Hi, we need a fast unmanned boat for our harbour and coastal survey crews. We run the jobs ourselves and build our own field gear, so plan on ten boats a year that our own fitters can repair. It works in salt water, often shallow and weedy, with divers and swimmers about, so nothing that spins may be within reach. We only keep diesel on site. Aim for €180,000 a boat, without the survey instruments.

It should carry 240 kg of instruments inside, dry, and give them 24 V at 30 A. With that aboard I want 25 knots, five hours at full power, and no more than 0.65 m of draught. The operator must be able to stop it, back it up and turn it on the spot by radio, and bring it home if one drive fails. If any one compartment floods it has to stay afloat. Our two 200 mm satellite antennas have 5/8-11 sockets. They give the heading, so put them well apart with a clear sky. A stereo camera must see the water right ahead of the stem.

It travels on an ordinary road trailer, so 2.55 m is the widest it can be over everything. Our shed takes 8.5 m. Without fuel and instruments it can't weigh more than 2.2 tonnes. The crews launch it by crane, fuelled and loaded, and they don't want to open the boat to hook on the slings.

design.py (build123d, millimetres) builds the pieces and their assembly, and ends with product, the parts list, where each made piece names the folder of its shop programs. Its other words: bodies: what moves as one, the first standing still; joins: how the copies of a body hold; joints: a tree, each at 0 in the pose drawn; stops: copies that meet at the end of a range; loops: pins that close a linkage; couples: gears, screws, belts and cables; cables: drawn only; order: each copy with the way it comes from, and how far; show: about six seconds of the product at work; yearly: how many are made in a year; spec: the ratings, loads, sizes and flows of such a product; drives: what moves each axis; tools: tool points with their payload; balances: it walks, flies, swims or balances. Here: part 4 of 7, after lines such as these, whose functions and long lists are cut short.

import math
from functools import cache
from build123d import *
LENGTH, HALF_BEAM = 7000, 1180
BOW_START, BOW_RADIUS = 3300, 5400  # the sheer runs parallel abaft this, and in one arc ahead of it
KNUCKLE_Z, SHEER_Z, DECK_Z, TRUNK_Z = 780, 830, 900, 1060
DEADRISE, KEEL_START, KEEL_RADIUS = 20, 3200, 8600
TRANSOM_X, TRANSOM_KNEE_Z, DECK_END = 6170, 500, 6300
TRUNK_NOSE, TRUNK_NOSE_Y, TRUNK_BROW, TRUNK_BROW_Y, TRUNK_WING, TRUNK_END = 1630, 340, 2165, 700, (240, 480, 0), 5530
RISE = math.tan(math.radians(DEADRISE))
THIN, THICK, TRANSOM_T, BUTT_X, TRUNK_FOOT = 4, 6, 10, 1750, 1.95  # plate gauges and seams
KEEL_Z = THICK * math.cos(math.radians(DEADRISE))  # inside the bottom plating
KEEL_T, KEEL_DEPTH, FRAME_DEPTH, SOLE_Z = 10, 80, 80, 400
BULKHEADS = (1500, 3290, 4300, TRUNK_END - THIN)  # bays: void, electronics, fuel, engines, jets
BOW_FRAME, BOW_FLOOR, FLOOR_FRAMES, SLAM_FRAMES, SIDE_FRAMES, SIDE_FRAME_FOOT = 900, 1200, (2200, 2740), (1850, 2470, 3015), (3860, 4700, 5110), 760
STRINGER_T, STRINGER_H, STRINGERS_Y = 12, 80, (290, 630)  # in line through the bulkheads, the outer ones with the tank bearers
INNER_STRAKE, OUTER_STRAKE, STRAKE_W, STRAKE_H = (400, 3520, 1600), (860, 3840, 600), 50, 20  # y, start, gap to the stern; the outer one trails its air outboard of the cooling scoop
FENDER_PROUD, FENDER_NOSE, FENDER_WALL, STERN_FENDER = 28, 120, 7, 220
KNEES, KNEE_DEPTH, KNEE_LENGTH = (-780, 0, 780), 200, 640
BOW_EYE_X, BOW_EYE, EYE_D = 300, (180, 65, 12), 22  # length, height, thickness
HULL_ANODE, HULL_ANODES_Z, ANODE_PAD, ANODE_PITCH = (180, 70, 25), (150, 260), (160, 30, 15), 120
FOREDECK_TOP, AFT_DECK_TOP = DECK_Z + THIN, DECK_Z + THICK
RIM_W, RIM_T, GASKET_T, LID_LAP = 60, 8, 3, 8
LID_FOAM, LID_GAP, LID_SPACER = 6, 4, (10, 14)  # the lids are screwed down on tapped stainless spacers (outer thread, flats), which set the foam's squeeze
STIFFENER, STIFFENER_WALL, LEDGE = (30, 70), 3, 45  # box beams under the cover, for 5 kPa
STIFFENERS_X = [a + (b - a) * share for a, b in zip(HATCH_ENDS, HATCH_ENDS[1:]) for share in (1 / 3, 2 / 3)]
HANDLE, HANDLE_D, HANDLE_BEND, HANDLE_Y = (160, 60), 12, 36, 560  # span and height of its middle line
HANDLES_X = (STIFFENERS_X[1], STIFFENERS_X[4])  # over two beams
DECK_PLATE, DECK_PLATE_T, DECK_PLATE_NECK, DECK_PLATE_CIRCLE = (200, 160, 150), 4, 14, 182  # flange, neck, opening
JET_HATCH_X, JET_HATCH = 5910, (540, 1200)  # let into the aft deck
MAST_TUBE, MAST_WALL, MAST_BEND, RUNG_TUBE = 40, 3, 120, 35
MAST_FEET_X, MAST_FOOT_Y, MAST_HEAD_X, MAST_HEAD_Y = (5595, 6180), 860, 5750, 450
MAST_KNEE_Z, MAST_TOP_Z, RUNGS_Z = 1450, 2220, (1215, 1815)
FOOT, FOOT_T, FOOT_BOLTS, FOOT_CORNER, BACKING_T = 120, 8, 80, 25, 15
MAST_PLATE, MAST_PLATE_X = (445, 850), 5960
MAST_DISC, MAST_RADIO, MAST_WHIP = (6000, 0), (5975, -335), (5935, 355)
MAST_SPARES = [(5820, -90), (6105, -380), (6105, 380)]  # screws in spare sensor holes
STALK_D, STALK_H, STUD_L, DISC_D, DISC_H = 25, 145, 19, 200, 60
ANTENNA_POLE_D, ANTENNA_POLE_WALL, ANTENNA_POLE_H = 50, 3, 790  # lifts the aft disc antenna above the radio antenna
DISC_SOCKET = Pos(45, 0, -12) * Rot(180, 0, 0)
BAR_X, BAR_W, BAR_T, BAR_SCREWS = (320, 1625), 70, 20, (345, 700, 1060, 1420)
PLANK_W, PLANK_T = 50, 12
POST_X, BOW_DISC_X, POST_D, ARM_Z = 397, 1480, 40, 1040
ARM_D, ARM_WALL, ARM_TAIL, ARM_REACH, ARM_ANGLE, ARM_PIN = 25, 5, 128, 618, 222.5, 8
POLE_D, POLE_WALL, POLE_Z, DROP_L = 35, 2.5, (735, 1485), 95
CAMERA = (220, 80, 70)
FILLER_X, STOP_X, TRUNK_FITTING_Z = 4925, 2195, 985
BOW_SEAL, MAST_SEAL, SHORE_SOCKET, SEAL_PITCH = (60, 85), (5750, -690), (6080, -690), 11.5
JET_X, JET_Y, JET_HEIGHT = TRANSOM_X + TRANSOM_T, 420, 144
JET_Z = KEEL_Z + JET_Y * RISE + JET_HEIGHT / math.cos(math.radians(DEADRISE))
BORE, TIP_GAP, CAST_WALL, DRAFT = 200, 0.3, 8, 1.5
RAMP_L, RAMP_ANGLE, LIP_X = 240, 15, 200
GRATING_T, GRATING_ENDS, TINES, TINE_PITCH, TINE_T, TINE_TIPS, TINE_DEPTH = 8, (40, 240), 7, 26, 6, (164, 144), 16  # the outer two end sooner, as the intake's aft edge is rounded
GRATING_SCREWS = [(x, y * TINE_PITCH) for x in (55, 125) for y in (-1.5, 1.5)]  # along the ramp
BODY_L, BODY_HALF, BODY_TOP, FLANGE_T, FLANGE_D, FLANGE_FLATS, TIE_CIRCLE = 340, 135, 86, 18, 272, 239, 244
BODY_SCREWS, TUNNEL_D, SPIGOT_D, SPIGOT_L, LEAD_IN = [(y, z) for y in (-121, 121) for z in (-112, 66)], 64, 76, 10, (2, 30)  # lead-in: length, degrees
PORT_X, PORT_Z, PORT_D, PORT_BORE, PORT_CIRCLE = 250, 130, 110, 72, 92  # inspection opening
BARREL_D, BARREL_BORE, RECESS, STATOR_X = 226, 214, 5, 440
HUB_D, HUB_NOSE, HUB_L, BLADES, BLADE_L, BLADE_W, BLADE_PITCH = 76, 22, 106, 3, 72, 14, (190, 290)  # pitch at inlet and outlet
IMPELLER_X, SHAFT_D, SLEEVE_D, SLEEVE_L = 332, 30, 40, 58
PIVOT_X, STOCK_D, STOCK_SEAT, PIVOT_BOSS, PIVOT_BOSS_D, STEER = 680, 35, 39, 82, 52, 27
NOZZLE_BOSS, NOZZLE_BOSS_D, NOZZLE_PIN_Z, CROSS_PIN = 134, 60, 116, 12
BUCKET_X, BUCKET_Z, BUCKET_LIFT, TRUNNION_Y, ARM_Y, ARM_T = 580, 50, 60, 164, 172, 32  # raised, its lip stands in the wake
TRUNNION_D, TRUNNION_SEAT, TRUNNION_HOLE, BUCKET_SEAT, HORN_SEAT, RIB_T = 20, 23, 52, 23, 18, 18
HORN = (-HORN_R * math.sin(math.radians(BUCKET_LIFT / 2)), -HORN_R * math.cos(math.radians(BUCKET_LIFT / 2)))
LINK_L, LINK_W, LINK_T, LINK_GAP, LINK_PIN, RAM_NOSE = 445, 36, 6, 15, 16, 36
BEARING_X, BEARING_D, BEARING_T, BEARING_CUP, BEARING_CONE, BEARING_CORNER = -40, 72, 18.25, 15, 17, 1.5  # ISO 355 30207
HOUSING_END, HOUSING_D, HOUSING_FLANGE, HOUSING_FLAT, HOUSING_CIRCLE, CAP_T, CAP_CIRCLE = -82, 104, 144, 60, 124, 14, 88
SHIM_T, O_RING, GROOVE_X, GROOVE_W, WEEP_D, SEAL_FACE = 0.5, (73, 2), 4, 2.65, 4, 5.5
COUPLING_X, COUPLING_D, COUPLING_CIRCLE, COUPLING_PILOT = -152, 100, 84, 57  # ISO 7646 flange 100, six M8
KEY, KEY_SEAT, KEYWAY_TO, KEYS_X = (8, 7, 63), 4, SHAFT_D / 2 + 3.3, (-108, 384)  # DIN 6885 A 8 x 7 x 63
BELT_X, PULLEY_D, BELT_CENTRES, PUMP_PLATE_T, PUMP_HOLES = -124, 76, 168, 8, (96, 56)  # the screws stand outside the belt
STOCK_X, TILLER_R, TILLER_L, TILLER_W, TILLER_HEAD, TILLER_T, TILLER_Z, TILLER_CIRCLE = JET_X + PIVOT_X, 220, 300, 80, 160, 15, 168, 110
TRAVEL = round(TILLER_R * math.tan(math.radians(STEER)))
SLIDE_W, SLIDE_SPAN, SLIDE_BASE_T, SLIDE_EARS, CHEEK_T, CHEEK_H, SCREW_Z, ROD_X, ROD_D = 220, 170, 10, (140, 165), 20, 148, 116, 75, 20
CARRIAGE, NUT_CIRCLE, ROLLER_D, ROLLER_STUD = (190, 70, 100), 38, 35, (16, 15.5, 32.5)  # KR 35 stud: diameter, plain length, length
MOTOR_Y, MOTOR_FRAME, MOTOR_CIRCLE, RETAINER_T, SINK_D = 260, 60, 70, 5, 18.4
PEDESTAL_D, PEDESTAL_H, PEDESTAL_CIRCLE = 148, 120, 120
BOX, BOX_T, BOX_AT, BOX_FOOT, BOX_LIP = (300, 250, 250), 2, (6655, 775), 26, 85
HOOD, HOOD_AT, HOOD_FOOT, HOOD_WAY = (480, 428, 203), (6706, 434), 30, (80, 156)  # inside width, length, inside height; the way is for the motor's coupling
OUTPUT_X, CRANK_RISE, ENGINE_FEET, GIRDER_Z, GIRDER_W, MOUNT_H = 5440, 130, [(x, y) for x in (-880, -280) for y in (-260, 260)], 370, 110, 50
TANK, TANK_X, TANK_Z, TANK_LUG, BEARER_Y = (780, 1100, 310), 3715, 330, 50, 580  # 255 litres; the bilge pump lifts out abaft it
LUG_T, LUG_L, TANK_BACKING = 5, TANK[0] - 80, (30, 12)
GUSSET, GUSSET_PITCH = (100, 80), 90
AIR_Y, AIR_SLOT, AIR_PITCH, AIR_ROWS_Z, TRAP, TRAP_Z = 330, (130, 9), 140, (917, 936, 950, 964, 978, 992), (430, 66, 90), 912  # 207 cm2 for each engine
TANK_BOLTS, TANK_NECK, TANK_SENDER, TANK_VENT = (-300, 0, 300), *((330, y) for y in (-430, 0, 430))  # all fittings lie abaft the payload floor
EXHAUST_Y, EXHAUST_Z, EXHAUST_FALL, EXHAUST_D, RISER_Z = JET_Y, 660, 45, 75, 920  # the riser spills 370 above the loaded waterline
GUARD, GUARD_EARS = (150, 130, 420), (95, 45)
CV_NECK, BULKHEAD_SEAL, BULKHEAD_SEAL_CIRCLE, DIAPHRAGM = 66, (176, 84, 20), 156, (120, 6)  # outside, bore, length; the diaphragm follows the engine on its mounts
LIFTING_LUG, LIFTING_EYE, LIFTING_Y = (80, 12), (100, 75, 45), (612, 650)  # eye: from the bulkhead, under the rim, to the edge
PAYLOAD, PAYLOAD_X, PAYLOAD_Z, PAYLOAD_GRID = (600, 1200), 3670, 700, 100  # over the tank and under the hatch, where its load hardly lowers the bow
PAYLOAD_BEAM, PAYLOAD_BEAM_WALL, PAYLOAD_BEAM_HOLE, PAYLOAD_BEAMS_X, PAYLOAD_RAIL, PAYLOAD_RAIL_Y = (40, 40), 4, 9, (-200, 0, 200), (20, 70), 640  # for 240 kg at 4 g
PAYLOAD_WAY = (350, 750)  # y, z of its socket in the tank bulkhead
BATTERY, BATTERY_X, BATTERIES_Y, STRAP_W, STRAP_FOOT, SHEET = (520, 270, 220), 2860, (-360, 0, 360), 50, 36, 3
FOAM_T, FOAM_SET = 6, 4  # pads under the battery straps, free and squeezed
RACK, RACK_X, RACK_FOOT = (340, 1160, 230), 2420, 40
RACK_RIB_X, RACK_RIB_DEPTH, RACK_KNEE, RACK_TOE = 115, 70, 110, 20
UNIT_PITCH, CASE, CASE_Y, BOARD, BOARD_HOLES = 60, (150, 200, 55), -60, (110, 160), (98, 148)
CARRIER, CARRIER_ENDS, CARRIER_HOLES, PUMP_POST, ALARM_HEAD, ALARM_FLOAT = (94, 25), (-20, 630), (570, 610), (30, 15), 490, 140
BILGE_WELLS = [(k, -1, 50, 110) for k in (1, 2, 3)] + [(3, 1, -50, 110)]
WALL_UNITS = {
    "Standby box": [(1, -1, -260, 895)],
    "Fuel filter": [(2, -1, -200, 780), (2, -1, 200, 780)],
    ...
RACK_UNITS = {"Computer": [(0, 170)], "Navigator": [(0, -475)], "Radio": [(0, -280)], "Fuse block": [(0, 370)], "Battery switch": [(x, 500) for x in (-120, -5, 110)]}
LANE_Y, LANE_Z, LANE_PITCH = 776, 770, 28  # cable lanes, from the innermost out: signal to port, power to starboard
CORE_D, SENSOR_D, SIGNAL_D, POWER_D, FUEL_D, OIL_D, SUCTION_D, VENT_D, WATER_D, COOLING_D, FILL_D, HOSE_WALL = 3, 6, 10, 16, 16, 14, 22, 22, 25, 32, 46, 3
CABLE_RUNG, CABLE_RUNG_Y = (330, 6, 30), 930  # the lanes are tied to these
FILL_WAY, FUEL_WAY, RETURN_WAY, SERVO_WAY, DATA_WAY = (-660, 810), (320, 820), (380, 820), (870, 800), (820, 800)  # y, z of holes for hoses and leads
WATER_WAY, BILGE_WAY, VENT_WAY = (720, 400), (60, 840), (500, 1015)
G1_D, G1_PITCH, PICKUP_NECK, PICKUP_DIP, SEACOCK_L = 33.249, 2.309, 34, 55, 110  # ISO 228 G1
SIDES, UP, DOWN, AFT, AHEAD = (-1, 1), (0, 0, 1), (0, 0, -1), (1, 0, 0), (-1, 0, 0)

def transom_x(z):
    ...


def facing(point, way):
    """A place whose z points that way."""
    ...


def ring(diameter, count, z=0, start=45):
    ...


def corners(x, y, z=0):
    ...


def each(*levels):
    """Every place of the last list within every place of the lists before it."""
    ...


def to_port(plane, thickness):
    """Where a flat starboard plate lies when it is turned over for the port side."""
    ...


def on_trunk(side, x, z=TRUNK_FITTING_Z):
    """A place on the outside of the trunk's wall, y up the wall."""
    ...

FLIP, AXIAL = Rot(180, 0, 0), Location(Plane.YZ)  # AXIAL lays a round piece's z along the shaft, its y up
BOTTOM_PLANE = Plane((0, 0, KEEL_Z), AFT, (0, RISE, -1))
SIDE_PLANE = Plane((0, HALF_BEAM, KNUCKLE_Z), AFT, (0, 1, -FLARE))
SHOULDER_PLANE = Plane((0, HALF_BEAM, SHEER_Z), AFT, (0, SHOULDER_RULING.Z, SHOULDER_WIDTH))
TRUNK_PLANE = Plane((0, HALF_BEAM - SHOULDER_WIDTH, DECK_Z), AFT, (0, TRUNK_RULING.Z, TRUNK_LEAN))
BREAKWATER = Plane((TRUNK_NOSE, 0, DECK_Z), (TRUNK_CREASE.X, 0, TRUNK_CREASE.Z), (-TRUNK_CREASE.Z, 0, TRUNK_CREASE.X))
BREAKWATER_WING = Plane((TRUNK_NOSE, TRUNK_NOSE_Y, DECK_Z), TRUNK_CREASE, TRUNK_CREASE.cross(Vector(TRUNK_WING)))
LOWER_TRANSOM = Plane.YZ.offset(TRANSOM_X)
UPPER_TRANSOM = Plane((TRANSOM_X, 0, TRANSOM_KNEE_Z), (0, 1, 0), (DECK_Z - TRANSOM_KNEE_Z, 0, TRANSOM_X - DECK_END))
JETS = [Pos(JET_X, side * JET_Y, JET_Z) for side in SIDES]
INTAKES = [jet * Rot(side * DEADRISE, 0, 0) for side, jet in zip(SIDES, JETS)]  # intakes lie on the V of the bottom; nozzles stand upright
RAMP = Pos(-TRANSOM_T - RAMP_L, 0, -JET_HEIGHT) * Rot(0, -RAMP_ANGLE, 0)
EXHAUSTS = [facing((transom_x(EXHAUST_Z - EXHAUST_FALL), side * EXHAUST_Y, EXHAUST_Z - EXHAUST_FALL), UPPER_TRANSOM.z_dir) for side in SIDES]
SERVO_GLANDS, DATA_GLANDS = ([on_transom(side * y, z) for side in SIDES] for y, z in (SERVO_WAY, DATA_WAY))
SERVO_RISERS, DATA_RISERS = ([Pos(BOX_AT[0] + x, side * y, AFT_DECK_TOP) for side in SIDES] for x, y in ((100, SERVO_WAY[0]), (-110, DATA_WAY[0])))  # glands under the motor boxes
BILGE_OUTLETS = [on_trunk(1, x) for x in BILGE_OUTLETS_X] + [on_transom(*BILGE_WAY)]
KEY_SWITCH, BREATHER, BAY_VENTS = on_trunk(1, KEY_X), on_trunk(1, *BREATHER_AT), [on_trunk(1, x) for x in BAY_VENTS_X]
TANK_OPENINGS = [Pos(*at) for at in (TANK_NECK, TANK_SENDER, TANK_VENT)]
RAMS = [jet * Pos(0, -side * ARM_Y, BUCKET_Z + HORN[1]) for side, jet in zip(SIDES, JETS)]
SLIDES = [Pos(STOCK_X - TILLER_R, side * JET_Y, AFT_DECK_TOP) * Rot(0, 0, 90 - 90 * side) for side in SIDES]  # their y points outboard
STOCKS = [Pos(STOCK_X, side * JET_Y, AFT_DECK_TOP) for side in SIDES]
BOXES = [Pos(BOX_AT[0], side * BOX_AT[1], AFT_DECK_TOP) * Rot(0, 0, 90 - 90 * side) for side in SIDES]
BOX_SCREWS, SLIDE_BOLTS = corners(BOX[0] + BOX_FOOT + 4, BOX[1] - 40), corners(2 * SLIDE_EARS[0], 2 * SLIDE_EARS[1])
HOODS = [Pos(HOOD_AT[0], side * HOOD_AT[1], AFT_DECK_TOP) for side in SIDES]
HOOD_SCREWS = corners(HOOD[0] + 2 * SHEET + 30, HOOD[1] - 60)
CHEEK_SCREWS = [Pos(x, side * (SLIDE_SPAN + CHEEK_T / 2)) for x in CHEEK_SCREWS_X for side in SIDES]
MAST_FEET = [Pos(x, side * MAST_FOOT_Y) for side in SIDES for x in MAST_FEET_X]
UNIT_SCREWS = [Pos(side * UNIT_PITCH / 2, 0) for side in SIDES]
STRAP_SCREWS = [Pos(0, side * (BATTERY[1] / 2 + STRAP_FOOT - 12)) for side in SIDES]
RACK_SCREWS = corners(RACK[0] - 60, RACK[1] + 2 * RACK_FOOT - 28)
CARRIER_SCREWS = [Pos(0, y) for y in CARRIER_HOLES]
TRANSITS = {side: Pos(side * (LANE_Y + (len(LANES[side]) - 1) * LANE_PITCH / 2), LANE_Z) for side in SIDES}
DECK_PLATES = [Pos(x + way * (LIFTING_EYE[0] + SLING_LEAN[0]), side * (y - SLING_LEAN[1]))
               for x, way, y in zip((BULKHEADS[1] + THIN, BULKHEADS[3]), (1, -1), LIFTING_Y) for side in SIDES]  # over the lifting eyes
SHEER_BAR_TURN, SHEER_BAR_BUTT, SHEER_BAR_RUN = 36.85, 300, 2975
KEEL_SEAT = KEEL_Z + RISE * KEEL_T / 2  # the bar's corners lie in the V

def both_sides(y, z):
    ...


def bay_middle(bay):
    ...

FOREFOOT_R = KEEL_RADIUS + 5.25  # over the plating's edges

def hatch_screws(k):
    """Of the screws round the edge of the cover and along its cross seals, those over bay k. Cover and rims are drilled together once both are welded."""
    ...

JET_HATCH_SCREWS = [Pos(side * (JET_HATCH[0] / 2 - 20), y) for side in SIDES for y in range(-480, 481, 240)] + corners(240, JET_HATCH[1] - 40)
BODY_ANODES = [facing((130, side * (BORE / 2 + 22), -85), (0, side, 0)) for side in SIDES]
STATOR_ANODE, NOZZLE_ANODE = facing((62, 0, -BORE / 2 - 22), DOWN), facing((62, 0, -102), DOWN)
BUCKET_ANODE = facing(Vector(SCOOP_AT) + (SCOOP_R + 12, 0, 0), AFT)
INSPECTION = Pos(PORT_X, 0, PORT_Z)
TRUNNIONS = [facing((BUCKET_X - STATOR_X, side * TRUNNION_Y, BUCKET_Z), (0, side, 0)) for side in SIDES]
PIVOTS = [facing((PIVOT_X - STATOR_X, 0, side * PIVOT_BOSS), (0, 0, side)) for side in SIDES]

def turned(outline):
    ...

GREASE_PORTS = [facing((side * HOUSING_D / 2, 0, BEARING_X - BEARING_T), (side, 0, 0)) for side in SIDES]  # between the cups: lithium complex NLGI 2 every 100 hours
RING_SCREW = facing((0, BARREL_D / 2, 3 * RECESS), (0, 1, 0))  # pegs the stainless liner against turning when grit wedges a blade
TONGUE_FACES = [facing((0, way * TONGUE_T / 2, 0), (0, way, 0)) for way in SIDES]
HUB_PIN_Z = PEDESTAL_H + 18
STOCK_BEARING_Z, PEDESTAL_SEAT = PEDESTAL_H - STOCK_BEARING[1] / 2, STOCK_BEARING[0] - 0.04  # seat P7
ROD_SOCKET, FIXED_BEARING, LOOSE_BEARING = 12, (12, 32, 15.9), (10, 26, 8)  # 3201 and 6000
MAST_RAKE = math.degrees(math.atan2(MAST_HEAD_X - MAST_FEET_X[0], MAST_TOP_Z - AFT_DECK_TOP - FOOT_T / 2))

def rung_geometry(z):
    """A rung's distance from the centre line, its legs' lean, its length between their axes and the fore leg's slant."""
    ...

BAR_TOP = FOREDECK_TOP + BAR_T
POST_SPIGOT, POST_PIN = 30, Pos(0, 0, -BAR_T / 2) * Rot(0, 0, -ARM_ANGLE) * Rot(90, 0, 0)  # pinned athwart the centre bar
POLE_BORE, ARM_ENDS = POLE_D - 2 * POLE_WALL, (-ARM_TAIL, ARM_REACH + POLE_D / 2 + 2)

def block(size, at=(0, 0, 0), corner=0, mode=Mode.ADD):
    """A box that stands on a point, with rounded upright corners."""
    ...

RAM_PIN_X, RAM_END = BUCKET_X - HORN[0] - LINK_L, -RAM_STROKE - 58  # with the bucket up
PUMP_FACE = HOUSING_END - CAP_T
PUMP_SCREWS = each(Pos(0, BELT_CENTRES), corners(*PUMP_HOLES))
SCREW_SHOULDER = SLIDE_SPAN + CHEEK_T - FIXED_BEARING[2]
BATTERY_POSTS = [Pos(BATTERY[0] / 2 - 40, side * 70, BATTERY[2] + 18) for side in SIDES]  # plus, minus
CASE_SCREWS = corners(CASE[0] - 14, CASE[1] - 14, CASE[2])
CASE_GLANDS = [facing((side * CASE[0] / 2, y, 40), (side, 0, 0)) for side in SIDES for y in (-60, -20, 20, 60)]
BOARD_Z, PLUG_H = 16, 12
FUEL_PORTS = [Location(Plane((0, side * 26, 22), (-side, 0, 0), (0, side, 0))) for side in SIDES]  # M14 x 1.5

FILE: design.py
LENSES = [facing((side * 65, -CAMERA[1] / 2, -CAMERA[2] / 2), (0, -1, 0)) for side in SIDES]  # on the forward face: as set, they see from 12 degrees to port round to the starboard beam


def make_camera_flap():
    with BuildPart() as flap:  # over the service sockets in its back
        block((110, 22, 3), corner=8)
    return flap.part


def make_lens():
    return turned([(0, -6), (22, -6), (22, 6), (18, 6), (17, 1), (0, 3)])


# ---------------------------------------------------------------- where every copy stands

def station(x):
    return Pos(x, 0, 0) * AXIAL


def plate_pair(plane, thickness):
    return [to_port(plane, thickness), Location(plane)]


def under_bottom(strake):
    y, start, _ = strake
    return [Location(Plane((start, side * y, KEEL_Z + y * RISE), AFT, (0, side * RISE, -1)).offset(THICK)) for side in SIDES]


def on_bottom(bay):
    """The stringers of a bay; in the tank bay the tank bearers take the place of the outer pair."""
    return [Location(Plane((BULKHEADS[bay] + THIN, side * y, KEEL_Z + y * RISE), AFT, (0, -1, -side * RISE)).offset(-STRINGER_T / 2)) for side in SIDES for y in STRINGERS_Y[:bay]]


def under_mount(k):
    """The two gussets of an engine mount, which reach from the girder's web toward the engine."""
    web = SIDES[k % 2]
    return each(MOUNTS[k], both_sides(GUSSET_PITCH / 2, 0), Location(Plane((0, web * (GIRDER_W / 2 - THICK), -THICK), (0, -web, 0), (-web, 0, 0)).offset(-THICK / 2)))


def lug_places(x, way, y, foot):
    return [Location(Plane((x, side * y, foot), (way, 0, 0), (0, -way, 0)).offset(-LIFTING_LUG[1] / 2)) for side in SIDES]


def under_cover(stations):
    return [Pos(x, 0, LID_Z - STIFFENER[1] / 2) * Rot(0, 0, 90) for x in stations]


def ledge_places(stations):
    return [place for x in stations for place in plate_pair(Plane.YZ.offset(x - RIM_T / 2), RIM_T)]


def back_nut(place, wall, flats):
    """Inside the plating; where the coaming curves, the nut stands on its corners."""
    return place * FLIP * Pos(0, 0, wall + (place.position.X < BOW_START) * flats ** 2 / (6 * BOW_RADIUS))


def rung_places(z):
    y, lean, _, _ = rung_geometry(z)
    return [Pos(MAST_FEET_X[1], side * y, z) * Rot(side * lean, 0, 0) for side in SIDES]


def on_bulkhead(k, face, y, z):
    return Location(Plane((BULKHEADS[k] + THIN * (face > 0), y, z), (0, face, 0), (face, 0, 0)))


def on_bulkheads(name):
    return [on_bulkhead(*spot) for spot in WALL_UNITS[name]]


def on_rack(name):
    return [RACK_TOP * Pos(x, y) for x, y in RACK_UNITS[name]]


GASKET_SET = 0.85 * GASKET_T  # as squeezed

FENDER_Z, LID_Z, MAST_PLATE_TOP = (SHEER_Z + KNUCKLE_Z) / 2, TRUNK_Z + RIM_T + LID_GAP, MAST_TOP_Z + MAST_TUBE / 2 + THICK
BUFFER_L, SPACER_L = SLIDE_SPAN - TRAVEL - CARRIAGE[1] / 2 - 1.5, MOTOR_Y - SLIDE_SPAN - CHEEK_T - RETAINER_T
HATCH_BOLTS = each(Pos(0, 0, LID_Z), hatch_screws(0) + hatch_screws(1) + hatch_screws(2)) + each(Pos(JET_HATCH_X, 0, DECK_Z + LID_GAP), JET_HATCH_SCREWS)
COVER_TOP = Pos(0, 0, LID_Z + THIN)
DECK_PLATE_BOLTS = each(COVER_TOP, DECK_PLATES, ring(DECK_PLATE_CIRCLE, 4))
END_FOR_END = [Rot(0, 0, 180), Pos()]
THRUST_PAIR = [station(BEARING_X) * FLIP, station(BEARING_X - 2 * BEARING_T)]
SHAFT_TIPS = [station(COUPLING_X + 8) * FLIP, station(IMPELLER_X + HUB_L + SLEEVE_L)]
STATORS, NOZZLES, ENGINES = (each(JETS, Pos(x, 0)) for x in (STATOR_X, PIVOT_X, OUTPUT_X - JET_X))
BUCKETS = each(JETS, Pos(BUCKET_X, 0, BUCKET_Z) * Rot(0, -BUCKET_LIFT, 0))
LINKS = each(RAMS, Pos(RAM_PIN_X + LINK_L / 2, 0) * Rot(90, 0, 0))
FORKS = [ram * facing((RAM_PIN_X, 0, 0), (0, -side, 0)) for side, ram in zip(SIDES, RAMS)]
LINK_PINS = [Pos(x, 0) * fork * Pos(0, 0, LINK_GAP / 2 + LINK_T) for fork in FORKS for x in (0, LINK_L)]
BODY_BOLTS = each(INTAKES, station(-TRANSOM_T), [Pos(*at) for at in BODY_SCREWS], FLIP)
HOUSING_BOLTS = each(INTAKES, station(-TRANSOM_T - CAP_T), ring(HOUSING_CIRCLE, 4), FLIP)
GRATING_BOLTS = each(INTAKES, RAMP, [Pos(*at, THICK) for at in GRATING_SCREWS])
DECK_BOLTS = each(each(SLIDES, SLIDE_BOLTS) + each(STOCKS, ring(PEDESTAL_CIRCLE, 4)), FLIP, Pos(0, 0, THICK))
ANODES = each(INTAKES, BODY_ANODES) + each(STATORS, STATOR_ANODE) + each(NOZZLES, NOZZLE_ANODE) + each(BUCKETS, BUCKET_ANODE)
HULL_ANODES = [station(JET_X + ANODE_PAD[2]) * Pos(0, z) for z in HULL_ANODES_Z]
PUMPS = each(INTAKES, station(PUMP_FACE), Pos(0, BELT_CENTRES))
MOUNTS = each(ENGINES, [Pos(x, y, GIRDER_Z - JET_Z) for x, y in ENGINE_FEET])
SILENCERS = each(station(TRUNK_END), both_sides(EXHAUST_Y, EXHAUST_Z))
SHAFT_WAYS = each(station(BULKHEADS[3]), both_sides(JET_Y, JET_Z), FLIP)
SCREW_AXES = each(SLIDES, Location(Plane((0, 0, SCREW_Z), AHEAD, (0, 1, 0))))
ANTENNA_FOOT = Pos(*MAST_DISC, MAST_PLATE_TOP)
STALKS = [Pos(BOW_DISC_X, 0, BAR_TOP), ANTENNA_FOOT * Pos(0, 0, ANTENNA_POLE_H)]
ARM = Pos(POST_X, 0, ARM_Z) * Rot(0, 0, ARM_ANGLE)
POLE_FOOT, POLE_HEAD = (ARM * Pos(ARM_REACH, 0, z - ARM_Z) for z in POLE_Z)
CAMERA_AT = POLE_FOOT * Pos(0, 0, -DROP_L - 124)
DECK_SEALS = [Location(BREAKWATER) * Pos(*BOW_SEAL, THIN), Pos(*MAST_SEAL, AFT_DECK_TOP), Pos(*SHORE_SOCKET, AFT_DECK_TOP)]
GLANDS = [*[(place, THIN) for place in each(station(BULKHEADS[2] + THIN), both_sides(*FUEL_WAY) + both_sides(*RETURN_WAY))], *[(place, THICK) for place in SERVO_GLANDS + SERVO_RISERS]]
PICKUPS = each(station(JET_X), both_sides(*WATER_WAY))
PUMP_POSTS = [on_bulkhead(*well) for well in BILGE_WELLS]
CARRIER_FACES = each(PUMP_POSTS, Pos(0, 0, PUMP_POST[1] + SHEET))
PAYLOAD_BEAMS = [Pos(PAYLOAD_X + x, 0, PAYLOAD_Z) * Rot(0, 0, 90) for x in PAYLOAD_BEAMS_X]
PAYLOAD_SOCKET = on_bulkhead(1, 1, *PAYLOAD_WAY)
TANK_AT = Pos(TANK_X, 0, TANK_Z)
TANK_TOP = TANK_AT * Pos(0, 0, THIN + TANK[2] + THICK)
BATTERIES = [Pos(BATTERY_X, y, SOLE_Z + THICK + SHEET) for y in BATTERIES_Y]
RACK_TOP = Pos(RACK_X, 0, SOLE_Z + THICK + RACK[2] + SHEET)
CASE_AT = RACK_TOP * Pos(0, CASE_Y)

AT = {
    # Hull
    "Port bow bottom": [Pos()],
    "Port mid bottom": [Pos()],
    "Port bow side": [Pos()],
    "Port mid side": [Pos()],
    "Port bow shoulder": [Pos()],
    "Port mid shoulder": [Pos()],
    "Port fore coaming": [Pos()],
    "Port skirt": [Pos()],
    "Starboard bow bottom": [Pos()],
    "Starboard mid bottom": [Pos()],
    "Starboard bow side": [Pos()],
    "Starboard mid side": [Pos()],
    "Starboard bow shoulder": [Pos()],
    "Starboard mid shoulder": [Pos()],
    "Starboard fore coaming": [Pos()],
    "Starboard skirt": [Pos()],
    "Aft bottom": plate_pair(BOTTOM_PLANE, THICK),
    "Aft side": plate_pair(SIDE_PLANE, THIN),
    "Aft shoulder": plate_pair(SHOULDER_PLANE, THIN),
    "Port coaming": [to_port(TRUNK_PLANE, THIN)],
    "Starboard coaming": [Location(TRUNK_PLANE)],
    "Breakwater": [Location(BREAKWATER)],
    "Breakwater wing": plate_pair(BREAKWATER_WING, THIN),
    "Nose plate": [Pos()],
    "Sheer bar": [Pos(BOW_START + SHEER_BAR_BUTT, side * (HALF_BEAM + THICK / 2), FENDER_Z) for side in SIDES],
    "Bow bar": [Pos(BOW_START, side * HALF_BEAM, FENDER_Z) * Rot(90 - 90 * side, 0, 0) for side in SIDES],
    "Lower transom": [Location(LOWER_TRANSOM)],
    "Upper transom": [Location(UPPER_TRANSOM)],
    "Exhaust outlet": EXHAUSTS,
    "Inner strake": under_bottom(INNER_STRAKE),
    "Outer strake": under_bottom(OUTER_STRAKE),
    "Stem": [Location(Plane.XZ.offset(-KEEL_T / 2))],
    "Fore keel": [Location(Plane.XZ.offset(-KEEL_T / 2))],
    "Keel bar": [Pos(KEEL_START, 0, KEEL_SEAT + KEEL_DEPTH / 2)],
    "Collision bulkhead": [station(BULKHEADS[0])],
    "Tank bulkhead": [station(BULKHEADS[1])],
    "Engine bulkhead": [station(BULKHEADS[2])],
    "Aft bulkhead": [station(BULKHEADS[3])],
    "Bow frame": [station(BOW_FRAME)],
    "Bow floor": [station(BOW_FLOOR)],
    "Rack frame": [station(FLOOR_FRAMES[0])],
    "Battery frame": [station(FLOOR_FRAMES[1])],
    "Fore floor": [station(SLAM_FRAMES[0])],
    "Rack floor": [station(SLAM_FRAMES[1])],
    "Battery floor": [station(SLAM_FRAMES[2])],
    "Tank stringer": on_bottom(1),
    "Engine stringer": on_bottom(2),
    "Jet stringer": on_bottom(3),
    "Side frame": [place for x in SIDE_FRAMES for place in plate_pair(Plane.YZ.offset(x), THICK)],
    "Cable rung": [Pos(x + THICK + CABLE_RUNG[1] / 2, side * CABLE_RUNG_Y, LANE_Z - (d + CABLE_RUNG[2] + 1) / 2) * Rot(0, 0, 90) for x in (SLAM_FRAMES[2], *SIDE_FRAMES) for side, d in zip(SIDES, (SIGNAL_D, POWER_D))],
    "Sole": [Pos(0, 0, SOLE_Z)],
    "Payload floor": [Pos(PAYLOAD_X, 0, PAYLOAD_Z)],
    "Payload beam": each(PAYLOAD_BEAMS, Pos(0, 0, -PAYLOAD_BEAM[1] / 2)),
    "Payload rail": [Pos(bay_middle(1), side * PAYLOAD_RAIL_Y, PAYLOAD_Z - PAYLOAD_BEAM[1]) for side in SIDES],
    "Payload screw": each(PAYLOAD_BEAMS, both_sides(PAYLOAD_RAIL_Y, 0)),
    "Inner girder": [Pos(bay_middle(2), side * (JET_Y + ENGINE_FEET[0][1]), GIRDER_Z) * Rot(0, 0, 90 + 90 * side) for side in SIDES],
    "Outer girder": [Pos(bay_middle(2), side * (JET_Y + ENGINE_FEET[1][1]), GIRDER_Z) * Rot(0, 0, 90 - 90 * side) for side in SIDES],
    "Bed gusset": [place for k in range(len(MOUNTS)) for place in under_mount(k)],
    "Port tank bearer": [Pos(bay_middle(1), -BEARER_Y, TANK_Z)],
    "Tank bearer": [Pos(bay_middle(1), BEARER_Y, TANK_Z)],
    "Tank backing": [Pos(TANK_X, side * BEARER_Y, TANK_Z - THICK - TANK_BACKING[1] / 2) for side in SIDES],
    "Pump post": PUMP_POSTS,
    "Air trap": each(station(BULKHEADS[3] - TRAP[1] - SHEET), both_sides(AIR_Y, TRAP_Z + TRAP[2] / 2)),
    "Trap floor": [Pos(BULKHEADS[3], side * AIR_Y, TRAP_Z - SHEET) for side in SIDES],
    "Lifting lug": lug_places(BULKHEADS[1] + THIN, 1, LIFTING_Y[0], TANK_Z),
    "Aft lifting lug": lug_places(BULKHEADS[3], -1, LIFTING_Y[1], GIRDER_Z),
    "Bow eye": [Pos(KEEL_START, -BOW_EYE[2] / 2, KEEL_Z + KEEL_RADIUS) * Rot(0, math.degrees(math.asin((KEEL_START - BOW_EYE_X) / KEEL_RADIUS)), 0) * Pos(0, 0, -FOREFOOT_R) * Rot(-90, 0, 0)],
    "Anode pad": each(HULL_ANODES, Pos(0, 0, -ANODE_PAD[2] / 2)),
    "Hull anode": HULL_ANODES,
    "Hull anode screw": each(HULL_ANODES, both_sides(ANODE_PITCH / 2, 0), Pos(0, 0, HULL_ANODE[2] / 2)),
    "Intake ramp": each(INTAKES, RAMP),
    "Intake cheek": each(INTAKES, [Pos(-TRANSOM_T - RAMP_L, y, -JET_HEIGHT) for y in (-BORE / 2, BORE / 2 + THICK)], Rot(90, 0, 0)),
    # Decks and hatches
    "Foredeck": plate_pair(Plane.XY.offset(DECK_Z), THIN),
    "King plank": [Pos(0, 0, DECK_Z - PLANK_T / 2)],
    "Aft deck": [Pos(0, 0, DECK_Z)],
    "Platform knee": [Pos(DECK_END + THICK / UPPER_TRANSOM.z_dir.X, y + THICK / 2, DECK_Z) * Rot(90, 0, 0) for y in KNEES],
    "Mast backing": [Pos(sum(MAST_FEET_X) / 2, side * MAST_FOOT_Y, DECK_Z - BACKING_T) for side in SIDES],
    "Fender": [Pos()],
    "Stern fender": [Location(Plane((transom_x(FENDER_Z), side * (HALF_BEAM + 5 - STERN_FENDER / 2), FENDER_Z), (0, 1, 0), UPPER_TRANSOM.z_dir).offset(THICK)) for side in SIDES],
    "Fore rim": [Pos(0, 0, TRUNK_Z)],
    "Fore gasket": [Pos(0, 0, TRUNK_Z + RIM_T)],
    "Tank rim": [Pos(0, 0, TRUNK_Z)],
    "Tank gasket": [Pos(0, 0, TRUNK_Z + RIM_T)],
    "Engine rim": [Pos(0, 0, TRUNK_Z)],
    "Engine gasket": [Pos(0, 0, TRUNK_Z + RIM_T)],
    "Fore cover": [Pos(0, 0, LID_Z)],
    "Mid cover": [Pos(0, 0, LID_Z)],
    "Aft cover": [Pos(0, 0, LID_Z)],
    "Cover handle": each(COVER_TOP, [Pos(x, side * HANDLE_Y) for x in HANDLES_X for side in SIDES]),
    "Deck plate ring": each(COVER_TOP, DECK_PLATES),
    "Deck plate": each(COVER_TOP, DECK_PLATES),
    "Deck plate screw": each(DECK_PLATE_BOLTS, Pos(0, 0, DECK_PLATE_T)),
    "Deck plate nut": each(DECK_PLATE_BOLTS, FLIP, Pos(0, 0, THIN)),
    "First stiffener": under_cover(STIFFENERS_X[:1]),
    "Second stiffener": under_cover(STIFFENERS_X[1:2]),
    "Lid stiffener": under_cover(STIFFENERS_X[2:]),
    "First ledge": ledge_places(STIFFENERS_X[:1]),
    "Second ledge": ledge_places(STIFFENERS_X[1:2]),
    "Lid ledge": ledge_places(STIFFENERS_X[2:]),
    "Jet rim": [Pos(JET_HATCH_X, 0, DECK_Z - RIM_T)],
    "Jet gasket": [Pos(JET_HATCH_X, 0, DECK_Z)],
    "Jet lid": [Pos(JET_HATCH_X, 0, DECK_Z + LID_GAP)],
    "Lid spacer": each(HATCH_BOLTS, Pos(0, 0, -LID_GAP)),
    "Hatch screw": each(HATCH_BOLTS, Pos(0, 0, THIN)),
    # Waterjets
    "Jet body": INTAKES,
    "Body seal": BODY_BOLTS,
    "Body screw": each(BODY_BOLTS, Pos(0, 0, 1.5)),
    "Grating": each(INTAKES, RAMP, Pos(0, 0, -GRATING_T)),
    "Grating tine": each(INTAKES, [Pos(0, (k - TINES // 2) * TINE_PITCH + TINE_T / 2) for k in range(1, TINES - 1)], Rot(90, 0, 0)),
    "Outer tine": each(INTAKES, [Pos(0, (k - TINES // 2) * TINE_PITCH + TINE_T / 2) for k in (0, TINES - 1)], Rot(90, 0, 0)),
    "Grating seal": GRATING_BOLTS,
    "Grating screw": each(GRATING_BOLTS, Pos(0, 0, 1)),
    "Inspection gasket": each(INTAKES, INSPECTION),
    "Inspection cover": each(INTAKES, INSPECTION, Pos(0, 0, GASKET_SET)),
    "Cover screw": each(INTAKES, INSPECTION, ring(PORT_CIRCLE, 4, GASKET_SET + THICK)),
    "Bearing housing": each(INTAKES, AXIAL),
    "O ring": each(JETS, station(GROOVE_X + GROOVE_W / 2)),
    "Grease nipple": [intake * AXIAL * port for intake, port in zip(INTAKES, GREASE_PORTS)],
    "Grease relief": [intake * AXIAL * port for intake, port in zip(INTAKES, GREASE_PORTS[::-1])],
    "Housing seal": HOUSING_BOLTS,
    "Housing screw": each(HOUSING_BOLTS, Pos(0, 0, 1.5)),
    "Face seal seat": each(JETS, station(-4)),
    "Face seal head": each(JETS, station(SEAL_FACE)),
    "Aft seal": each(JETS, station(BEARING_X + 10), FLIP),
    "Front seal": each(JETS, station(HOUSING_END - CAP_T)),
    "Bearing cup": each(JETS, THRUST_PAIR),
    "Bearing cone": each(JETS, THRUST_PAIR),
    "Bearing shim": each(INTAKES, station(HOUSING_END)),
    "Bearing cap": each(INTAKES, AXIAL),
    "Pump plate": each(INTAKES, station(PUMP_FACE - PUMP_PLATE_T)),
    "Cap screw": each(INTAKES, station(PUMP_FACE - PUMP_PLATE_T), ring(CAP_CIRCLE, 4), FLIP),
    "Jet shaft": each(JETS, AXIAL),
    "Bearing sleeve": each(JETS, AXIAL),
    "Shaft spacer": each(JETS, AXIAL),
    "Key": each(JETS, AXIAL, [Pos(SHAFT_D / 2 - KEY_SEAT, 0, x) for x in KEYS_X]),
    "Coupling flange": each(JETS, AXIAL),
    "Impeller": each(JETS, station(IMPELLER_X)),
    "Tail sleeve": each(JETS, station(IMPELLER_X + HUB_L)),
    "Shaft washer": each(JETS, SHAFT_TIPS),
    "Shaft screw": each(JETS, SHAFT_TIPS, Pos(0, 0, THICK)),
    "Impeller housing": each(JETS, station(BODY_L - RECESS)),
    "Wear ring": each(JETS, station(BODY_L - RECESS)),
    "Ring screw": each(JETS, station(BODY_L - RECESS), RING_SCREW),
    "Stator": STATORS,
    "Tail bush": each(STATORS, station(RECESS)),
    "Tie bolt": each(STATORS, station(FLANGE_T - 1), ring(TIE_CIRCLE, 4)),
    "Nozzle": NOZZLES,
    "Steering stock": NOZZLES,
    "Pintle": each(NOZZLES, FLIP),
    "Pivot bush": each(STATORS, PIVOTS),
    "Nozzle pin": each(NOZZLES, [facing((0, 0, side * NOZZLE_PIN_Z), (0, 1, 0)) for side in SIDES]),
    "Bucket": BUCKETS,
    "Bucket bush": each(BUCKETS, [Pos(0, side * ARM_Y) * face for side, face in zip(SIDES, TONGUE_FACES[::-1])]),  # their flanges take the side thrust, 0.5 off the stator's milled bosses
    "Horn bush": each([bucket * Pos(HORN[0], -side * ARM_Y, HORN[1]) for side, bucket in zip(SIDES, BUCKETS)], TONGUE_FACES),  # a flange 0.5 off each link
    "Trunnion": each(STATORS, TRUNNIONS, Pos(0, 0, 40 - TRUNNION_SEAT)),
    "Bucket link": each(LINKS, [Pos(), FLIP], Pos(0, 0, LINK_GAP / 2)),
    "Link spacer": each(LINKS, Pos(0, 0, -LINK_GAP / 2)),
    "Eye bush": each(FORKS, Pos(0, 0, -6)),
    "Link pin": LINK_PINS,
    "Link washer": each(LINK_PINS, Pos(0, 0, -30)),
    "Link nut": each(LINK_PINS, FLIP, Pos(0, 0, 30)),
    "Ram barrel": each(RAMS, AXIAL),
    "Ram rod": each(RAMS, AXIAL),
    "Ram nut": each(RAMS, AXIAL),
    "Anode": ANODES,
    "Anode screw": each(ANODES, Pos(0, 0, 10)),
    "Oil pump": PUMPS,
    "Pump pulley": PUMPS,
    "Pump screw": each(INTAKES, station(PUMP_FACE - PUMP_PLATE_T), PUMP_SCREWS, FLIP),
    "V belt": each(INTAKES, station(BELT_X)),
    # Engines
    "Engine": ENGINES,
    "Output flange": each(ENGINES, AXIAL),
    "Engine mount": MOUNTS,
    "Mount nut": each(MOUNTS, FLIP, Pos(0, 0, THICK)),
    "Mount screw": each(MOUNTS, Pos(0, 0, MOUNT_H + 15)),
    "CV shaft": each(ENGINES, station((JET_X + COUPLING_X - OUTPUT_X) / 2)),
    "Jet flange screw": each(JETS, station(COUPLING_X - 12), ring(COUPLING_CIRCLE, 6, start=30), FLIP),
    "Engine flange screw": each(ENGINES, station(12), ring(COUPLING_CIRCLE, 6, start=30)),
    "Bulkhead seal": each(SHAFT_WAYS, END_FOR_END),
    "Seal diaphragm": each(SHAFT_WAYS, END_FOR_END),
    "Seal screw": each(SHAFT_WAYS, FLIP, ring(BULKHEAD_SEAL_CIRCLE, 4, THIN)),
    "Shaft guard": each(JETS, Pos(TRUNK_END - JET_X + RIM_T + GUARD[2] / 2, 0, GUARD[0] / 2 + BOX_T), FLIP),
    "Guard flange": each(JETS, station(TRUNK_END - JET_X)),
    "Guard screw": each(JETS, station(BULKHEADS[3] - JET_X), both_sides(*GUARD_EARS), FLIP),
    "Silencer": SILENCERS,
    "Silencer screw": each(SILENCERS, FLIP, ring(120, 4, THIN)),
    "Exhaust flap": each(EXHAUSTS, Pos(0, 0, 40)),
    "Water pickup": PICKUPS,
    "Pickup nut": each(PICKUPS, FLIP, Pos(0, 0, TRANSOM_T)),
    "Seacock": each(PICKUPS, Rot(0, 180, 0), Pos(0, 0, PICKUP_NECK - 14)),
    "Hose port": BILGE_OUTLETS,
    "Hose nut": [back_nut(place, wall, 36) for place, wall in zip([BREATHER, *BILGE_OUTLETS], (THIN, THIN, THIN, THIN, THICK))],
    # Steering gear
    "Pedestal": STOCKS,
    "Stock bearing": each(STOCKS, Pos(0, 0, STOCK_BEARING_Z)),
    "Stock ball": each(STOCKS, Pos(0, 0, STOCK_BEARING_Z)),
    "Stock collar": each(STOCKS, FLIP, Pos(0, 0, THICK + 1)),
    "Pedestal screw": each(STOCKS, ring(PEDESTAL_CIRCLE, 4, 14)),
    "Tiller hub": STOCKS,
    "Hub pin": each(STOCKS, facing((0, 0, HUB_PIN_Z), (0, 1, 0))),
    "Tiller": each(STOCKS, Pos(0, 0, TILLER_Z)),
    "Tiller screw": each(STOCKS, ring(TILLER_CIRCLE, 6, TILLER_Z + TILLER_T, 30)),
    "Slide base": SLIDES,
    "Slide screw": each(SLIDES, SLIDE_BOLTS, Pos(0, 0, SLIDE_BASE_T)),
    "Deck washer": DECK_BOLTS,
    "Deck nut": each(DECK_BOLTS, Pos(0, 0, 4)),
    "Inner cheek": each(SCREW_AXES, Rot(0, 180, 0), Pos(0, 0, SLIDE_SPAN)),
    "Outer cheek": each(SCREW_AXES, Pos(0, 0, SLIDE_SPAN)),
    "Cheek screw": each(SLIDES, CHEEK_SCREWS, FLIP, Pos(0, 0, -0.24)),
    "Guide rod": each(SCREW_AXES, both_sides(ROD_X, 0)),
    "Carriage": SCREW_AXES,
    "Carriage bush": each(SCREW_AXES, both_sides(ROD_X, 0), [Pos(), FLIP], Pos(0, 0, CARRIAGE[1] / 2)),
    "End buffer": each(SCREW_AXES, both_sides(ROD_X, 0), [Pos(), FLIP], Pos(0, 0, SLIDE_SPAN - BUFFER_L)),
    "Ball screw": SCREW_AXES,
    "Ball nut": each(SCREW_AXES, Pos(0, 0, CARRIAGE[1] / 2)),
    "Cam follower": each(SLIDES, Pos(0, 0, SCREW_Z + CARRIAGE[2] / 2)),
    "Nut screw": each(SCREW_AXES, ring(NUT_CIRCLE, 4, CARRIAGE[1] / 2 + 10)),
    "Fixed inner ring": each(SCREW_AXES, Pos(0, 0, SCREW_SHOULDER)),
    "Fixed outer ring": each(SCREW_AXES, Pos(0, 0, SCREW_SHOULDER)),
    "Loose inner ring": each(SCREW_AXES, Pos(0, 0, -SLIDE_SPAN - 1 - LOOSE_BEARING[2])),
    "Loose outer ring": each(SCREW_AXES, Pos(0, 0, -SLIDE_SPAN - 1 - LOOSE_BEARING[2])),
    "Screw lock nut": each(SCREW_AXES, Pos(0, 0, SLIDE_SPAN + CHEEK_T)),
    "Bearing retainer": each(SCREW_AXES, Pos(0, 0, SLIDE_SPAN + CHEEK_T)),
    "Servo coupling": each(SCREW_AXES, Pos(0, 0, SCREW_SHOULDER + 33)),
    "Motor spacer": each(SCREW_AXES, ring(MOTOR_CIRCLE, 4, MOTOR_Y - SPACER_L)),
    "Servo": each(SCREW_AXES, Pos(0, 0, MOTOR_Y)),
    "Servo rotor": each(SCREW_AXES, Pos(0, 0, MOTOR_Y)),
    "Motor screw": each(SCREW_AXES, ring(MOTOR_CIRCLE, 4, MOTOR_Y + 8)),
    "Motor box": BOXES,
    "Box end": each(BOXES, Pos(0, BOX[1] / 2, BOX[2] - BOX_T) * Rot(90, 0, 0)),
    "Box brow": each(BOXES, Pos(0, BOX_T - BOX[1] / 2, BOX[2] - BOX_T) * Rot(90, 0, 0)),
    "Box screw": each(BOXES, BOX_SCREWS, Pos(0, 0, BOX_T)),
    "Tiller hood": HOODS,
    "Inner hood end": [hood * Pos(0, y, HOOD[2]) * Rot(90, 0, 0) for hood, y in zip(HOODS, (HOOD[1] / 2, SHEET - HOOD[1] / 2))],
    "Outer hood end": [hood * Pos(0, y, HOOD[2]) * Rot(90, 0, 0) for hood, y in zip(HOODS, (SHEET - HOOD[1] / 2, HOOD[1] / 2))],
    "Hood screw": each(HOODS, HOOD_SCREWS, Pos(0, 0, SHEET)),
    # Mast
    "Fore hoop": [Pos(MAST_FEET_X[0], 0, AFT_DECK_TOP + FOOT_T / 2) * Rot(0, MAST_RAKE, 0) * AXIAL],
    "Aft hoop": [Pos(MAST_FEET_X[1], 0, AFT_DECK_TOP + FOOT_T / 2) * AXIAL],
    "Lower rung": rung_places(RUNGS_Z[0]),
    "Upper rung": rung_places(RUNGS_Z[1]),
    "Mast foot": [Pos(0, 0, AFT_DECK_TOP) * MAST_FEET[1]],
    "Fore mast foot": [Pos(0, 0, AFT_DECK_TOP) * MAST_FEET[0]],
    "Mast sole": [Pos(sum(MAST_FEET_X) / 2, MAST_FOOT_Y, AFT_DECK_TOP)],
    "Mast screw": each(MAST_FEET, corners(FOOT_BOLTS, FOOT_BOLTS, AFT_DECK_TOP + FOOT_T)),
    "Mast plate": [Pos(MAST_PLATE_X, 0, MAST_PLATE_TOP - THICK)],
    "Plate screw": [Pos(*at, MAST_PLATE_TOP) for at in MAST_SPARES],
    "Mast grommet": [Pos(MAST_DISC[0] + DISC_SOCKET.position.X, MAST_DISC[1], MAST_PLATE_TOP)],
    "Antenna pole": [ANTENNA_FOOT],
    "Antenna plug": [ANTENNA_FOOT * Pos(0, 0, 10) * FLIP, ANTENNA_FOOT * Pos(0, 0, ANTENNA_POLE_H - 10)],
    "Antenna bolt": [ANTENNA_FOOT * Pos(0, 0, -THICK) * FLIP],
    "Antenna stalk": STALKS,
    "Disc antenna": each(STALKS, Pos(0, 0, STALK_H)),
    "Radio base": [Pos(*MAST_RADIO, MAST_PLATE_TOP)],
    "Radome": [Pos(*MAST_RADIO, MAST_PLATE_TOP + 180)],
    "Antenna screw": each(Pos(*MAST_RADIO, MAST_PLATE_TOP - THICK), UNIT_SCREWS, FLIP),
    "Whip": [Pos(*MAST_WHIP, MAST_PLATE_TOP)],
    "Antenna nut": [Pos(*MAST_WHIP, MAST_PLATE_TOP - THICK) * FLIP],
    # Bow gear
    "Centre bar": [Pos(0, 0, BAR_TOP - BAR_T / 2)],
    "Bar screw": [Pos(x, 0, BAR_TOP) for x in BAR_SCREWS],
    "Bow post": [ARM * Pos(0, 0, BAR_TOP - ARM_Z)],
    "Post pin": [ARM * Pos(0, 0, BAR_TOP - ARM_Z) * POST_PIN],
    "Bow arm": [ARM * AXIAL],
    "Set screw": [ARM * Pos(0, 0, ARM_D / 2 + 12)],
    "Arm pin": [ARM * Rot(90, 0, 0)],
    "Tube cap": [ARM * station(ARM_ENDS[0]) * FLIP, ARM * station(ARM_ENDS[1])],
    "Bow pole": [ARM * Pos(ARM_REACH, 0)],
    "Pole plug": [POLE_FOOT * FLIP * Pos(0, 0, -10), POLE_HEAD * Pos(0, 0, -10)],
    "Puck": [POLE_HEAD],
    "Camera stem": [POLE_FOOT],
    "Ball head": [POLE_FOOT * Pos(0, 0, -DROP_L)],
    "Ball stud": [POLE_FOOT * Pos(0, 0, -DROP_L)],
    "Camera": [CAMERA_AT],
    "Lens": each(CAMERA_AT, LENSES),
    "Camera flap": [CAMERA_AT * Pos(-30, CAMERA[1] / 2, -20) * Rot(-90, 0, 0)],
    # Deck fittings
    "Filler": [on_trunk(-1, FILLER_X)],

    "Filler nut": [on_trunk(-1, FILLER_X) * FLIP * Pos(0, 0, THIN)],
    "Stop box": [on_trunk(-1, STOP_X)],
    "Stop button": [on_trunk(-1, STOP_X) * Pos(0, 0, 30)],
    "Stop nut": [back_nut(place, THIN, 30) for place in (on_trunk(-1, STOP_X), KEY_SWITCH)],
    "Key switch": [KEY_SWITCH],
    "Breather": [BREATHER],
    "Bay vent": BAY_VENTS[:1],
    "Bay fan": BAY_VENTS[1:],
    "Vent nut": [back_nut(place, THIN, 92) for place in BAY_VENTS],
    "Bow seal": [DECK_SEALS[0]],
    "Mast seal": [DECK_SEALS[1]],
    "Shore socket": [DECK_SEALS[2]],
    "Payload socket": [PAYLOAD_SOCKET],
    "Seal nut": [place * FLIP * Pos(0, 0, t) for place, t in zip([*DECK_SEALS, PAYLOAD_SOCKET], (THIN, THICK, THICK, THIN))],
    "Gland": [place for place, _ in GLANDS],
    "Gland nut": [place * FLIP * Pos(0, 0, wall) for place, wall in GLANDS],
    "Data gland": DATA_GLANDS + DATA_RISERS,
    "Data nut": each(DATA_GLANDS + DATA_RISERS, FLIP, Pos(0, 0, THICK)),
    # Tank and electrics
    "Tank shell": [TANK_AT],
    "Tank end": each(TANK_AT, END_FOR_END, Pos(0, TANK[1] / 2, THIN) * Rot(90, 0, 0)),
    "Tank baffle": each(TANK_AT, END_FOR_END, Pos(0, TANK[1] / 6, THIN) * Rot(90, 0, 0)),
    "Tank top": [TANK_TOP * Pos(0, 0, -THICK)],
    "Tank lug": each(TANK_AT, END_FOR_END, Pos(0, TANK[1] / 2)),
    "Tank screw": each(TANK_AT, END_FOR_END, [Pos(x, BEARER_Y, 5) for x in TANK_BOLTS]),
    "Flange gasket": each(TANK_TOP, TANK_OPENINGS),
    "Tank neck": [TANK_TOP * Pos(*TANK_NECK, GASKET_SET)],
    "Tank sender": [TANK_TOP * Pos(*TANK_SENDER, GASKET_SET)],
    "Tank vent": [TANK_TOP * Pos(*TANK_VENT, GASKET_SET)],
    "Fuel valve": each(TANK_TOP * Pos(*TANK_SENDER, GASKET_SET), FUEL_PORTS),
    "Fitting screw": each(TANK_TOP, TANK_OPENINGS, ring(76, 4, GASKET_SET + 6)),
    "Bilge pump": CARRIER_FACES,
    "High water switch": each(CARRIER_FACES, Pos(0, ALARM_HEAD)),
    "Pump carrier": each(CARRIER_FACES, Pos(0, 0, -SHEET)),
    "Bilge screw": each(CARRIER_FACES, [Pos(), Pos(0, ALARM_HEAD)], FLIP, UNIT_SCREWS, Pos(0, 0, SHEET)),
    "Carrier screw": each(CARRIER_FACES, CARRIER_SCREWS),
    "Standby box": on_bulkheads("Standby box"),
    "Fuel filter": on_bulkheads("Fuel filter"),
    "Extinguisher": on_bulkheads("Extinguisher"),
    "Strainer": on_bulkheads("Strainer"),
    "Blower": on_bulkheads("Blower"),
    "Valve block": on_bulkheads("Valve block"),
    "Bulkhead screw": each([place for name in WALL_UNITS for place in on_bulkheads(name)], FLIP, UNIT_SCREWS, Pos(0, 0, THIN)),
    "Signal transit": [station(x) * TRANSITS[-1] for x in BULKHEADS[1:3]],
    "Aft signal transit": [station(BULKHEADS[3]) * TRANSITS[-1]],
    "Power transit": [station(BULKHEADS[1]) * TRANSITS[1]],
    "Engine power transit": [station(BULKHEADS[2]) * TRANSITS[1]],
    "Aft power transit": [station(BULKHEADS[3]) * TRANSITS[1]],
    "Filler grommet": [station(BULKHEADS[2] + THIN) * Pos(*FILL_WAY)],
    "Water grommet": each(station(TRUNK_END), both_sides(*WATER_WAY)),
    "Battery tray": [Pos(BATTERY_X, 0, SOLE_Z + THICK)],
    "Battery": BATTERIES,
    "Post fuse": each(BATTERIES, BATTERY_POSTS[0]),
    "Strap pad": each(BATTERIES, Pos(0, 0, BATTERY[2] + FOAM_SET - FOAM_T)),
    "Battery strap": BATTERIES,
    "Strap screw": each(BATTERIES, STRAP_SCREWS, Pos(0, 0, SHEET)),
    "Rack": [Pos(RACK_X, 0, SOLE_Z + THICK)],
    "Rack rib": [RACK_TOP * Pos(side * RACK_RIB_X - SHEET / 2, 0, -SHEET) * AXIAL for side in SIDES],
    "Rack screw": each(Pos(RACK_X, 0, SOLE_Z + THICK + SHEET), RACK_SCREWS),
    "Computer": on_rack("Computer"),
    "Navigator": on_rack("Navigator"),
    "Radio": on_rack("Radio"),
    "Fuse block": on_rack("Fuse block"),
    "Battery switch": on_rack("Battery switch"),
    "Control case": [CASE_AT],
    "Control lid": [CASE_AT * Pos(0, 0, CASE[2])],
    "Case screw": each(CASE_AT, CASE_SCREWS, Pos(0, 0, 4)),
    "Case gland": each(CASE_AT, CASE_GLANDS),
    "Case nut": each(CASE_AT, CASE_GLANDS, FLIP, Pos(0, 0, 3)),
    "Control board": [CASE_AT * Pos(0, 0, BOARD_Z)],
    "Board screw": each(CASE_AT, corners(*BOARD_HOLES, BOARD_Z + 1.6)),
    "Module screw": each([place for name in RACK_UNITS for place in on_rack(name)] + [CASE_AT], FLIP, UNIT_SCREWS, Pos(0, 0, SHEET)),
}


# ---------------------------------------------------------------- pieces, joins, joints, cables and the order of assembly

PLATE, HULL_PLATE, BAR = "aluminium 5052-H32", "aluminium 5083", "aluminium 6061-T6"
WHITE_PLATE, BLACK_PLATE, YELLOW_PLATE, BARE_PLATE = ((PLATE, finish) for finish in ("white paint", "black paint", "yellow paint", "aluminium"))
ANTIFOULED, GIRDER_PLATE = ((HULL_PLATE, finish) for finish in ("#20262b paint", "aluminium"))
WHITE_BAR, BLACK_BAR, BARE_BAR, STRAKE_BAR, ANODISED = ((BAR, finish) for finish in ("white paint", "black paint", "aluminium", "#20262b paint", "anodised aluminium"))
STAINLESS, CASTING = ("stainless steel 316", "stainless steel"), ("aluminium A356", "dark grey paint")
RUBBER, NITRILE, FOAM = ("rubber EPDM", "black rubber"), ("rubber NBR", "black rubber"), ("foam", "black rubber")  # the foam is soft closed-cell EPDM, 25 kPa at a third squeezed
ENGINE = "inboard diesel motor 110 kW, 300 N m at 3500 rpm, with 1:1 gearbox, high-rise exhaust elbow, 24 V starter and alternator"
RAM = "hydraulic cylinder 50/25 x 160, nose mount, 80 bar, with load-holding valve and stroke sensor"
OIL_PUMP = "variable vane pump 9.6 cm3 with flow governor at 8 l/min, 80 bar, 500 to 7000 rpm, 16 mm inlet, with SPZ pulley"
SPLIT_SEAL = "split bulkhead seal for a 66 mm shaft, floating diaphragm, 4000 rpm, 0.5 bar from either side"
SCREW_OUT_PLATE = "watertight screw-out deck plate, 150 mm opening"
BALL_SCREW = "ball screw and nut 16 x 5, stainless, thread 345 long"
STEREO_CAMERA = "stereo camera IP67, 120 degree lenses, power over Ethernet 8 W"
SPHERICAL_BEARING = "spherical plain bearing GE 35, 35 x 55 x 25, stainless, PTFE-lined, sealed"
SERVO = "integrated servo motor 24 V 400 W, 1.27 N m, 3000 rpm, with brake, absolute encoder and CANopen drive"
ENCLOSURE = "die-cast enclosure IP67, 200 x 150 x 59"
COARSE = {3: 0.5, 4: 0.7, 6: 1, 8: 1.25, 10: 1.5, 12: 1.75, 16: 2}


def male(d, start, end, pitch=None):
    return [{"male": True, "d": d, "pitch": pitch or COARSE[d], "from": [0, 0, start], "to": [0, 0, end]}]


def female(d, places, depth, pitch=None):
    return [{"male": False, "d": d, "pitch": pitch or COARSE[d], "from": place.position, "to": (place * Pos(0, 0, -depth)).position} for place in places]


def made(folder, stuff, threads=None):
    return {"folder": folder, "material": stuff[0], "finish": stuff[1], **({"threads": threads} if threads else {})}


def a4(standard):
    return {"bought": standard, "material": STAINLESS[0], "finish": STAINLESS[1]}


def unit(name, material, finish, grams, threads=None):
    return {"bought": name, "material": material, "finish": finish, "grams": grams, **({"threads": threads} if threads else {})}


BONDED_M10 = unit("bonded seal M10, 10.7 x 16 x 1.5, stainless and nitrile", *STAINLESS, 1.3)
SEALING_SCREW = unit("sealing screw M6 x 16, button head with nitrile ring", *STAINLESS, 4.5, male(6, 0, -16))
